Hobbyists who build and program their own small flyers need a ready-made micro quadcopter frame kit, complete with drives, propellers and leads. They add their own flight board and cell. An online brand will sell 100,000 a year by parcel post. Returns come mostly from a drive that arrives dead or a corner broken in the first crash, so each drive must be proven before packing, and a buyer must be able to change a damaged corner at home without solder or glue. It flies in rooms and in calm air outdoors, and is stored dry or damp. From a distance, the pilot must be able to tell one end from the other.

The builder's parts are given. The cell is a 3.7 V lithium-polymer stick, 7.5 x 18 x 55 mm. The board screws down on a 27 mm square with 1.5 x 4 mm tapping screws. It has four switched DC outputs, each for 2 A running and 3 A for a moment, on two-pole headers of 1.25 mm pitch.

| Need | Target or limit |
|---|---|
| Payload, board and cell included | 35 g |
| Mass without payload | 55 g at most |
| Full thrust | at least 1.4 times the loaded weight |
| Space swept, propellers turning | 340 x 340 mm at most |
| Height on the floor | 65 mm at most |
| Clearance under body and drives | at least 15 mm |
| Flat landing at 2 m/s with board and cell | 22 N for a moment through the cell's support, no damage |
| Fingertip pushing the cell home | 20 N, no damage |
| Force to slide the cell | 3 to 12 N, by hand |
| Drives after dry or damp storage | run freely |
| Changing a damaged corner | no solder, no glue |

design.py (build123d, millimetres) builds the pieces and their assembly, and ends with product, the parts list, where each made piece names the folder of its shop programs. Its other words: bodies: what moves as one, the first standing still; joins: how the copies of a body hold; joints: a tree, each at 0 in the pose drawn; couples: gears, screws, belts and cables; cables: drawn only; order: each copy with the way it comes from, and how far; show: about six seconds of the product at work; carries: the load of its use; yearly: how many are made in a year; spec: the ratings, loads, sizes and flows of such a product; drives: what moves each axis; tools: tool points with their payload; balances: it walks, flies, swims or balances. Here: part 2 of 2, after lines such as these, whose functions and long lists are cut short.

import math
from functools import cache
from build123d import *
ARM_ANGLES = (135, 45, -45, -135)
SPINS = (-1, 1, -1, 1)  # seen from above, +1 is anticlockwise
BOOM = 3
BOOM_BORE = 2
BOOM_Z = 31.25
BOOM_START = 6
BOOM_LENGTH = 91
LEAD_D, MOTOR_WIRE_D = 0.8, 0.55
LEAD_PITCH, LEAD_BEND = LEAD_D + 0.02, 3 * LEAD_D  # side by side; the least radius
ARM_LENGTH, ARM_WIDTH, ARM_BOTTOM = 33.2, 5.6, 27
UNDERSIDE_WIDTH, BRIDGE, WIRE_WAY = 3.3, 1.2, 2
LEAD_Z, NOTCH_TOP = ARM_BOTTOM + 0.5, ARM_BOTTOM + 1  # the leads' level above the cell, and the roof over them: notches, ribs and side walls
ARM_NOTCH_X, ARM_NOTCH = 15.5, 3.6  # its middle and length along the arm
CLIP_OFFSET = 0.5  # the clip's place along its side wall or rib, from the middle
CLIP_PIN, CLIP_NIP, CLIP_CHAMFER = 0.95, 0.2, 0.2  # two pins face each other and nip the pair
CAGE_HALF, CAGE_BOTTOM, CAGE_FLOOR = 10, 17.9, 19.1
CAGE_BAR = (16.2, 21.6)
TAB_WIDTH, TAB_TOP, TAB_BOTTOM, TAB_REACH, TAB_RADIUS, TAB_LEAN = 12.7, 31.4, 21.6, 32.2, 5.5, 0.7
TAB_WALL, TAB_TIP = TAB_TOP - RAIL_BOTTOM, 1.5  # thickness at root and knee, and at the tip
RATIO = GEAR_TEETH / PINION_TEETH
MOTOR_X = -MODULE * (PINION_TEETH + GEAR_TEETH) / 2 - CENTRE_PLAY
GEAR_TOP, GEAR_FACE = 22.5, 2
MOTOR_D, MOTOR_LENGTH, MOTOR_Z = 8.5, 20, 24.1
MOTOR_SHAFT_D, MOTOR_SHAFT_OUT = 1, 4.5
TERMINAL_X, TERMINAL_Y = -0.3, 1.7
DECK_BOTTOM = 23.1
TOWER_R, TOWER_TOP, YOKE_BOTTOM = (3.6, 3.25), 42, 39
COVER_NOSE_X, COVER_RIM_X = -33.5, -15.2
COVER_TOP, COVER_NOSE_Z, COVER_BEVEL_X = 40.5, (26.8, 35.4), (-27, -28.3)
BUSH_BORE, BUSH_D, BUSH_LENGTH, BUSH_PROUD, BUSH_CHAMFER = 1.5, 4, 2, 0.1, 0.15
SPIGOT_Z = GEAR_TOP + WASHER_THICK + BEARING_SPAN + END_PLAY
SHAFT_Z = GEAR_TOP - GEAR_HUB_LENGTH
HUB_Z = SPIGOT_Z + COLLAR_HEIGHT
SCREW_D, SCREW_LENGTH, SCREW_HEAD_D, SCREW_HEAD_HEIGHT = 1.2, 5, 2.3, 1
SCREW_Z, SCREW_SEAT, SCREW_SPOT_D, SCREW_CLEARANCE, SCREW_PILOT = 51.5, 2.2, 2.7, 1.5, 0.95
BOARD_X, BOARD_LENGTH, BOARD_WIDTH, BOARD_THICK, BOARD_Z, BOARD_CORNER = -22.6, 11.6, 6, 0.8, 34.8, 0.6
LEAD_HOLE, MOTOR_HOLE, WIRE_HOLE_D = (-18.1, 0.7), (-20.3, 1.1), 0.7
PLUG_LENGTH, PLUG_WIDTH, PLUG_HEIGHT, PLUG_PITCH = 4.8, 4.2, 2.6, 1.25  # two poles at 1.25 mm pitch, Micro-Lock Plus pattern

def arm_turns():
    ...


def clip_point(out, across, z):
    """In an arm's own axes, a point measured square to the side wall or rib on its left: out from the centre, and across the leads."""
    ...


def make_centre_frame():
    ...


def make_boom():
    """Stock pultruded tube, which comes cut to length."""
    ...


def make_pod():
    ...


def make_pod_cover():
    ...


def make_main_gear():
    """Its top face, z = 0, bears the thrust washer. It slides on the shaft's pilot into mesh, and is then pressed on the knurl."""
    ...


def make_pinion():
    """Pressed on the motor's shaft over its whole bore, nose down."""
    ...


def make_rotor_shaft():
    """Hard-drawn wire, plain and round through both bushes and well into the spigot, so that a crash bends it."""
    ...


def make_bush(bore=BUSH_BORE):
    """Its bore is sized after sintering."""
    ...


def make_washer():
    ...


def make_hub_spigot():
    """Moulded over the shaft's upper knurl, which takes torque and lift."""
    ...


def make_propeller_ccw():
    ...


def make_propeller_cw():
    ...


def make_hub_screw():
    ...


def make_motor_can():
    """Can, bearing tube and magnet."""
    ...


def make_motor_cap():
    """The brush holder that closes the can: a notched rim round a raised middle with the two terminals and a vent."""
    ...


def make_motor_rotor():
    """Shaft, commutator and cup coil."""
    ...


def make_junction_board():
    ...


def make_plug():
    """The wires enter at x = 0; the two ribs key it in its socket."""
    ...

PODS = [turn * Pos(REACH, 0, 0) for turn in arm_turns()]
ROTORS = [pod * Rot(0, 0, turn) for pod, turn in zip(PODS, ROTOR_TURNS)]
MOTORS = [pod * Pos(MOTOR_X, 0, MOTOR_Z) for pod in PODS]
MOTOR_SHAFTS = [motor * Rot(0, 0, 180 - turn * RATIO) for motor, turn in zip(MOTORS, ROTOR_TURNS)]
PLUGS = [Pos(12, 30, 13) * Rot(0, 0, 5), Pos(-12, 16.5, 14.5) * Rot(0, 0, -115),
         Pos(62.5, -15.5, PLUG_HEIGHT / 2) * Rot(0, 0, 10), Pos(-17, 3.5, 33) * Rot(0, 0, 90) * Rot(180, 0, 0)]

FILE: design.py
LEAD_LOOPS = [
    ([(-15.5, 3, 27), (-20.5, 8, 28.5), (-23.5, 12, 34.5), (-24.5, 19, 36.5), (-26, 27, 35.5), (-28.5, 35, 31), (-35, 38.5, 26), (-42, 38.5, 25.5),
      (-45.5, 37, 30), (-43.5, 35.5, 38), (-38, 34, 45), (-27.5, 31, 51), (-16.5, 26.5, 47), (-6, 27.5, 30), (1, 29.5, 17)],
     [(-16.5, 2.5, 26), (-22.5, 9, 28.5), (-26, 13.5, 34.5), (-27, 20, 36), (-27.5, 27.5, 35), (-29.5, 34, 31), (-35, 37, 27), (-40.5, 37, 27.5),
      (-42.5, 36, 32), (-40.5, 34, 40), (-36, 32.5, 47), (-26.5, 28, 52.5), (-16.5, 25, 48.5), (-3.5, 27, 35), (5, 31, 20)]),
    ([(15, 14, 25.5), (16.5, 22, 24), (18.5, 28, 28), (23, 31, 33), (30, 34, 34.5), (36, 34, 34.5), (41, 34, 29.5), (43, 39.5, 27.5),
      (43.5, 46.5, 30), (42.5, 46, 35.5), (40.5, 39, 35.5), (36.5, 29.5, 32.5), (29.5, 25.5, 26.5), (21, 28, 22), (11, 31.5, 18.5), (2, 28, 17), (-4.5, 25.5, 16)],
     [(14.5, 15, 25.5), (15, 22, 25), (17, 26.5, 28), (21.5, 28, 33.5), (26, 30, 35.5), (32, 30, 35), (37, 31.5, 30), (39.5, 36, 27.5),
      (40, 43, 29.5), (39, 43.5, 36), (38, 37, 36.5), (35, 28, 32.5), (28.5, 24.5, 26), (20, 26.5, 20.5), (11, 28.5, 17.5), (2.5, 26, 16.5), (-4, 24, 15.5)]),
    ([(16, -2.5, 28), (22.5, -6, 28), (29, -14, 32), (30.5, -25, 35), (31, -32, 34), (33, -37.5, 30.5), (37, -39, 27.5), (41.5, -35.5, 28.5),
      (43, -30, 33.5), (36, -26, 40.5), (28, -28, 38), (22, -28.5, 30), (21.5, -26, 21), (25.5, -19, 10), (33, -15.5, 4), (44, -17, 1.5), (54, -18, 1)],
     [(16, -2.5, 26), (21.5, -7, 26.5), (28, -14.5, 32), (29.5, -25, 35), (30, -32, 34), (32, -36.5, 30), (36, -37.5, 27.5), (39.5, -34.5, 28.5),
      (40.5, -30, 33.5), (34, -27, 39), (26.5, -26.5, 37), (20.5, -27.5, 30), (20.5, -26, 20), (26, -22, 9), (35, -19.5, 3), (45, -17.5, 2.5), (54, -16.5, 1.5)]),
    ([(-15, -12, 25), (-20.5, -16.5, 24), (-26.5, -21.5, 25.5), (-32, -28, 33.5), (-35, -36.5, 34.5), (-37.5, -42.5, 30), (-44, -46, 27.5), (-51, -48, 29),
      (-52, -48, 35), (-44.5, -47, 40), (-31.5, -45, 35.5), (-23.5, -37.5, 30), (-20, -25, 24.5), (-18, -13, 22.5), (-17.5, -4, 29.5)],
     [(-15.5, -13.5, 26), (-21, -15.5, 26), (-26, -20, 26.5), (-30, -26, 33), (-32, -33.5, 34.5), (-33.5, -38.5, 31), (-38.5, -40.5, 27.5), (-46, -40.5, 28),
      (-48.5, -41, 34), (-40.5, -43.5, 36.5), (-28.5, -44, 33), (-19, -37, 30), (-14.5, -25, 24.5), (-15, -12.5, 22), (-16, -4, 29)]),
]
MOTOR_WIRE_COLOURS = {-1: ("red", "blue"), 1: ("white", "black")}


def waypoint(place, point, heading):
    origin = (place * Pos(*point)).position
    return ["frame", [round(v, 2) for v in origin], [round(v, 3) for v in ((place * Pos(*point) * Pos(*heading)).position - origin).normalized()]]


def lead_way(side, crosses):
    """Points and headings in the arm's own axes. Out of the boom the lead dips to the left, levels off above the cell and turns to run
    square through its clip; the left one (1) runs inside the right one. The front and rear pairs then cross under their arm, through its notch."""
    bend, lane = LEAD_BEND, side * LEAD_PITCH / 2
    dip = math.pi / 4 + math.asin(((BOOM_Z - LEAD_Z) / bend - 1) / math.sqrt(2))
    c, s = math.cos(dip), math.sin(dip)
    x, radius, across = BOOM_START + LEAD_PITCH / 2 + lane - bend, bend + LEAD_PITCH / 2 - lane, CLIP_OFFSET - lane
    tangent = radius * math.tan(math.pi / 8)
    way = [((x + bend, lane, BOOM_Z), (-1, 0, 0)), ((x, lane + bend * c, BOOM_Z - bend * s), (0, c, -s)), ((x, lane + bend * (c + s), LEAD_Z), (0, 1, 0))]
    if side < 0:
        way.append(((x, x + across * math.sqrt(2) - tangent, LEAD_Z), (0, 1, 0)))
    way.append((clip_point(x * math.sqrt(2) + across + tangent, across, LEAD_Z), (1, 1, 0)))
    if not crosses:
        return [*way, (clip_point(CAGE_HALF + CLIP_PIN / 2, across, LEAD_Z), (1, 1, 0))]
    wall_y, run = (ARM_WIDTH + UNDERSIDE_WIDTH) / 4, LEAD_D / 2
    out = (ARM_NOTCH_X + wall_y) / math.sqrt(2) - lane
    return [*way, (clip_point(out - radius, across, LEAD_Z), (1, 1, 0)), (clip_point(out, across - radius, LEAD_Z), (1, -1, 0)),
            ((ARM_NOTCH_X + run - lane * math.sqrt(2), wall_y - run, LEAD_Z), (1, -1, 0))]


def lead(arm, side, colour):
    """From the junction board through the boom, over the cell's bay, round the boom and into the plug."""
    pod, (x, y), lane = PODS[arm], LEAD_HOLE, side * LEAD_PITCH / 2
    start = [waypoint(pod, (x, side * y, BOARD_Z), (0, 0, -1)), waypoint(pod, (x, side * y, BOOM_Z + LEAD_BEND + 0.1), (0, 0, -1)),
             waypoint(pod, (x - LEAD_BEND - 0.1, lane, BOOM_Z), (-1, 0, 0)), *[waypoint(arm_turns()[arm], *step) for step in lead_way(side, arm % 2)]]
    end = [waypoint(PLUGS[arm], (0, -side * PLUG_PITCH / 2, 0), (1, 0, 0))]
    points = [Vector(p) for p in (start[-1][1], *LEAD_LOOPS[arm][side < 0], end[0][1])]
    loose = [waypoint(Location(), tuple(b), tuple((b - a).normalized() + (c - b).normalized())) for a, b, c in zip(points, points[1:], points[2:])]
    return {"d": LEAD_D, "finish": f"{colour} plastic", "through": start + loose + end}


def motor_wire(arm, side, colour):
    """From the junction board up through the hood to the motor's end cap."""
    pod, (x, y), cap = PODS[arm], MOTOR_HOLE, MOTOR_Z + MOTOR_LENGTH
    return {"d": MOTOR_WIRE_D, "finish": f"{colour} plastic", "through": [
        waypoint(pod, (x, side * y, BOARD_Z + BOARD_THICK), (0, 0, 1)), waypoint(pod, (x + 1.2, side * 0.8, COVER_TOP + 0.5), (0.6, 0, 1)),
        waypoint(pod, (COVER_RIM_X, side * 0.8, cap + 0.8), (1, 0, 0.1)), waypoint(pod, (MOTOR_X + TERMINAL_X, side * TERMINAL_Y, cap + 0.1), (1, side * 0.4, -0.6))]}


if __name__ == "__main__":
    boom, pod, cover, bush, board, plug = make_boom(), make_pod(), make_pod_cover(), make_bush(), make_junction_board(), make_plug()
    can, cap, motor_rotor, pinion = make_motor_can(), make_motor_cap(), make_motor_rotor(), make_pinion()
    gear, shaft, washer, spigot, screw = make_main_gear(), make_rotor_shaft(), make_washer(), make_hub_spigot(), make_hub_screw()
    clockwise, anticlockwise = make_propeller_cw(), make_propeller_ccw()
    assembly = Compound(children=[
        Location() * make_centre_frame(),  # Centre frame-1
        *[turn * Pos(BOOM_START, 0, BOOM_Z) * boom for turn in arm_turns()],  # Boom
        *[place * pod for place in PODS],  # Pod
        *[place * cover for place in PODS],  # Pod cover
        *[place * Pos(0, 0, z) * bush for place in PODS for z in (DECK_BOTTOM - BUSH_PROUD, TOWER_TOP + BUSH_PROUD - BUSH_LENGTH)],  # Bush
        *[place * Pos(BOARD_X, 0, BOARD_Z) * board for place in PODS],  # Junction board
        *[place * can for place in MOTORS],  # Motor can
        *[place * cap for place in MOTORS],  # Motor end cap
        *[place * motor_rotor for place in MOTOR_SHAFTS],  # Motor rotor
        *[place * Pos(0, 0, -MOTOR_SHAFT_OUT) * pinion for place in MOTOR_SHAFTS],  # Pinion
        *[place * Pos(0, 0, GEAR_TOP) * gear for place in ROTORS],  # Main gear
        *[place * Pos(0, 0, SHAFT_Z) * shaft for place in ROTORS],  # Rotor shaft
        *[place * Pos(0, 0, GEAR_TOP) * washer for place in ROTORS],  # Thrust washer
        *[place * Pos(0, 0, SPIGOT_Z) * spigot for place in ROTORS],  # Hub spigot
        ROTORS[0] * Pos(0, 0, HUB_Z) * clockwise,  # Black propeller CW-1
        ROTORS[1] * Pos(0, 0, HUB_Z) * anticlockwise,  # Black propeller CCW-1
        ROTORS[2] * Pos(0, 0, HUB_Z) * clockwise,  # White propeller CW-1
        ROTORS[3] * Pos(0, 0, HUB_Z) * anticlockwise,  # White propeller CCW-1
        *[place * Pos(0, -SCREW_SEAT, SCREW_Z) * Rot(90, 0, 0) * screw for place in ROTORS],  # Hub screw
        *[place * plug for place in PLUGS],  # Plug
    ])

ARMS = (1, 2, 3, 4)
PROPELLERS = ("Black propeller CW-1", "Black propeller CCW-1", "White propeller CW-1", "White propeller CCW-1")
MOTOR = "8520 coreless brushed DC motor 3.7 V 2 A, 8.5 x 20 mm, 1 mm shaft"
MOTOR_TORQUE, MOTOR_STALL, MOTOR_RPM, MESH_EFFICIENCY = 0.00075, 0.0024, 32000, 0.85  # N m, N m, rpm at that torque; estimates for this motor size
# On 3.7 V the propeller's drag holds a rotor at about 4,400 rpm, with 1.5 A and 0.37 N of thrust; 95 g hovers at 3,500 rpm and 3.2 mN m a rotor.


def outward(n, sign=1):
    angle = math.radians(ARM_ANGLES[n - 1])
    return [round(sign * math.cos(angle), 4), round(sign * math.sin(angle), 4), 0]


def arm_steps(n):
    up, down = [0, 0, 1], [0, 0, -1]
    screw_side = waypoint(ROTORS[n - 1], (0, 0, 0), (0, -1, 0))[2]
    return [
        {"group": f"spindle {n}", "steps": [
            {"put": [f"Rotor shaft-{n}"]},
            {"put": [f"Hub spigot-{n}"], "from": up, "travel": 10}]},  # it is moulded round the shaft, not pushed on
        {"group": f"motor {n}", "steps": [
            {"put": [f"Motor can-{n}", f"Motor end cap-{n}", f"Motor rotor-{n}"]},
            {"put": [f"Pinion-{n}"], "from": down, "travel": 6}]},
        {"group": f"arm {n}", "steps": [
            {"put": [f"Pod-{n}"]},
            {"put": [f"Bush-{2 * n - 1}"], "from": down, "travel": 28},
            {"put": [f"Bush-{2 * n}"], "from": up, "travel": 5},
            {"put": [f"@motor {n}"], "from": up, "travel": 40},
            {"put": [f"@spindle {n}"], "from": up, "travel": 30},
            {"put": [f"Thrust washer-{n}"], "from": down, "travel": 25},
            {"put": [f"Main gear-{n}"], "from": down, "travel": 25},  # it is in mesh before the knurl bites; pressed until the feeler is nipped, which is then drawn out
            {"put": [f"Boom-{n}"], "from": outward(n, -1), "travel": 30},
            {"put": [f"Plug-{n}"], "from": down if n < 3 else up, "travel": 10},  # a ready-made lead: its tinned ends go through the boom into the pod's open pocket
            {"put": [f"Junction board-{n}"], "from": up, "travel": 10},  # soldered clear of the pod, then set on its pegs as the slack is drawn back
            {"put": [f"Pod cover-{n}"], "from": outward(n, -1), "travel": BOOM_LENGTH + 15}]},  # over the plug and along the boom
        {"put": [f"@arm {n}"], "from": outward(n), "travel": 60},  # wired and tested; its leads hang through the socket's slot, and are then laid in their clip
        {"put": [PROPELLERS[n - 1]], "from": up, "travel": 16},
        {"put": [f"Hub screw-{n}"], "from": screw_side, "travel": 12}]


def spin(*turns):
    return {f"rotor {n}": 360 * way * count for n, way, count in zip(ARMS, SPINS, turns)}


product = {
    "name": "DIY micro quadcopter frame kit",
    "yearly": 100000,
    "pieces": {
        "Centre frame": {"folder": "centre_frame", "material": "ABS", "finish": "black plastic"},
        "Pod": {"folder": "pod", "material": "PA6", "finish": "black plastic"},
        "Pod cover": {"folder": "pod_cover", "material": "ABS", "finish": "black plastic"},
        "Bush": {"folder": "bush", "material": "sintered bronze", "finish": "bronze"},
        "Junction board": {"folder": "junction_board", "material": "FR4", "finish": "green plastic"},
        "Pinion": {"folder": "pinion", "material": "acetal (POM)", "finish": "white plastic"},
        "Main gear": {"folder": "main_gear", "material": "acetal (POM)", "finish": "white plastic"},
        "Rotor shaft": {"folder": "rotor_shaft", "material": "stainless steel 304", "finish": "stainless steel"},
        "Hub spigot": {"folder": "hub_spigot", "material": "PA6", "finish": "black plastic"},
        "Black propeller CW": {"folder": "propeller_cw", "material": "PA6", "finish": "black plastic"},
        "Black propeller CCW": {"folder": "propeller_ccw", "material": "PA6", "finish": "black plastic"},
        "White propeller CW": {"folder": "propeller_cw", "material": "PA6", "finish": "white plastic"},
        "White propeller CCW": {"folder": "propeller_ccw", "material": "PA6", "finish": "white plastic"},
        "Boom": {"bought": f"pultruded carbon fibre square tube {BOOM} x {BOOM} mm +-0.05, bore {BOOM_BORE} mm, {BOOM_LENGTH} mm long", "material": "carbon fibre", "finish": "#38393b plastic", "grams": 0.8},
        "Motor can": {"bought": MOTOR, "material": "steel", "finish": "nickel", "grams": 4.1},
        "Motor end cap": {"bought": MOTOR, "material": "PA6", "finish": "#ece8d4 plastic", "grams": 0.2},
        "Motor rotor": {"bought": MOTOR, "material": "steel", "finish": "steel", "grams": 0.6},
        "Thrust washer": {"bought": "plain washer 1.7 x 4 x 0.3, stainless", "material": "stainless steel 304", "finish": "stainless steel", "grams": 0.02},
        "Hub screw": {"bought": f"TAPPING {SCREW_D}x{SCREW_LENGTH}"},
        "Plug": {"bought": "two-pole plug, 1.25 mm pitch, Micro-Lock Plus pattern, 3.6 A a contact, crimped on 26 AWG leads", "material": "PA6", "finish": "white plastic", "grams": 0.06},
    },
    "bodies": {
        "frame": ["Centre frame-1"],
        **{f"rotor {n}": [f"Rotor shaft-{n}", f"Main gear-{n}", f"Thrust washer-{n}", f"Hub spigot-{n}", PROPELLERS[n - 1], f"Hub screw-{n}"] for n in ARMS},
        **{f"motor {n}": [f"Motor rotor-{n}", f"Pinion-{n}"] for n in ARMS},
    },
    # each press ends on a shoulder, the pinion's flush with its shaft, the main gear's on the end play's feeler; a pin pushes the shaft out of a worn gear;
    # the junction board has no join: it lies on its pegs under the cover's ledges
    "joins": [join for n in ARMS for join in (
        [f"Boom-{n}", "Centre frame-1", "press"], [f"Boom-{n}", f"Pod-{n}", "press"], [f"Pod cover-{n}", f"Pod-{n}", "snap"],
        [f"Bush-{2 * n - 1}", f"Pod-{n}", "press"], [f"Bush-{2 * n}", f"Pod-{n}", "press"], [f"Motor can-{n}", f"Pod-{n}", "press"],
        [f"Pinion-{n}", f"Motor rotor-{n}", "press"],
        [f"Main gear-{n}", f"Rotor shaft-{n}", "press"], [f"Hub spigot-{n}", f"Rotor shaft-{n}", "overmould"])],
    "joints": [joint for n in ARMS for joint in (
        {"name": f"rotor {n}", "type": "hinge", "on": "frame", "moves": f"rotor {n}", "at": list((PODS[n - 1] * Pos(0, 0, TOWER_TOP)).position), "axis": [0, 0, 1]},
        {"name": f"motor {n}", "type": "hinge", "on": "frame", "moves": f"motor {n}", "at": list(MOTORS[n - 1].position), "axis": [0, 0, 1]})],
    "couples": [{"follows": f"motor {n}", "drive": f"rotor {n}", "ratio": -RATIO, "between": [f"Pinion-{n}", f"Main gear-{n}"]} for n in ARMS],
    "drives": [{"joint": f"rotor {n}", "by": [f"Motor can-{n}", f"Motor rotor-{n}"], "rated": round(MOTOR_TORQUE * RATIO * MESH_EFFICIENCY, 4),
                "peak": round(MOTOR_STALL * RATIO * MESH_EFFICIENCY, 4), "speed": round(6 * MOTOR_RPM / RATIO), "brake": False} for n in ARMS],
    "tools": [{"on": "Centre frame-1", "at": [0, 0, (CAGE_FLOOR + ARM_BOTTOM) / 2], "payload_kg": 0.035}],  # flight board, cell and 15 g more
    "balances": True,
    "carries": [{"on": ["Centre frame-1"], "newtons": 0.35}],
    # One rail: 3.7 V, 8 A (12 A at the instant of starting), from the builder's 751855 lithium-polymer cell through the builder's flight board,
    #   which must cut off on a stall and on a flat cell; neither is in the kit.
    # Motor n (1 to 4), 2 A, 3 A stalled: a low-side MOSFET of that board -> Plug-n (3.6 A) -> red (+) and yellow (-) 26 AWG leads through Boom-n
    #   -> Junction board-n with its 100 nF capacitor -> the motor's own two wires (red and blue, or white and black for the other hand).
    # The kit has no brake, encoder, sensor, fan or stop button: pulling the plugs or the cell isolates the motors.
    "cables": [*[lead(arm, side, colour) for arm in range(len(ARMS)) for side, colour in ((1, "red"), (-1, "yellow"))],
               *[motor_wire(arm, side, colour) for arm in range(len(ARMS)) for side, colour in zip((1, -1), MOTOR_WIRE_COLOURS[SPINS[arm]])]],
    "order": [{"put": ["Centre frame-1"]}, *[step for n in ARMS for step in arm_steps(n)]],
    "show": [{"move": spin(1, 1, 1, 1), "seconds": 1.5}, {"move": spin(4, 4, 4, 4), "seconds": 1.5, "steady": True},
             {"move": spin(6, 6, 8, 8), "seconds": 1.5, "steady": True}, {"move": spin(10, 8, 12, 10), "seconds": 1.5, "steady": True}],
    "spec": {"grams": 55, "volts": 3.7, "loads": [
        *[{"on": propeller, "newtons": 0.4, "way": [0, 0, 1]} for propeller in PROPELLERS],
        {"on": "Centre frame-1", "newtons": 22, "way": [0, 0, -1], "at": [0, CAGE_BAR[0], CAGE_FLOOR]},
        {"on": "Centre frame-1", "newtons": 20, "way": [0, -1, 0], "at": [0, TAB_LEAN + TAB_WALL - TAB_REACH, ARM_BOTTOM]}]},
}
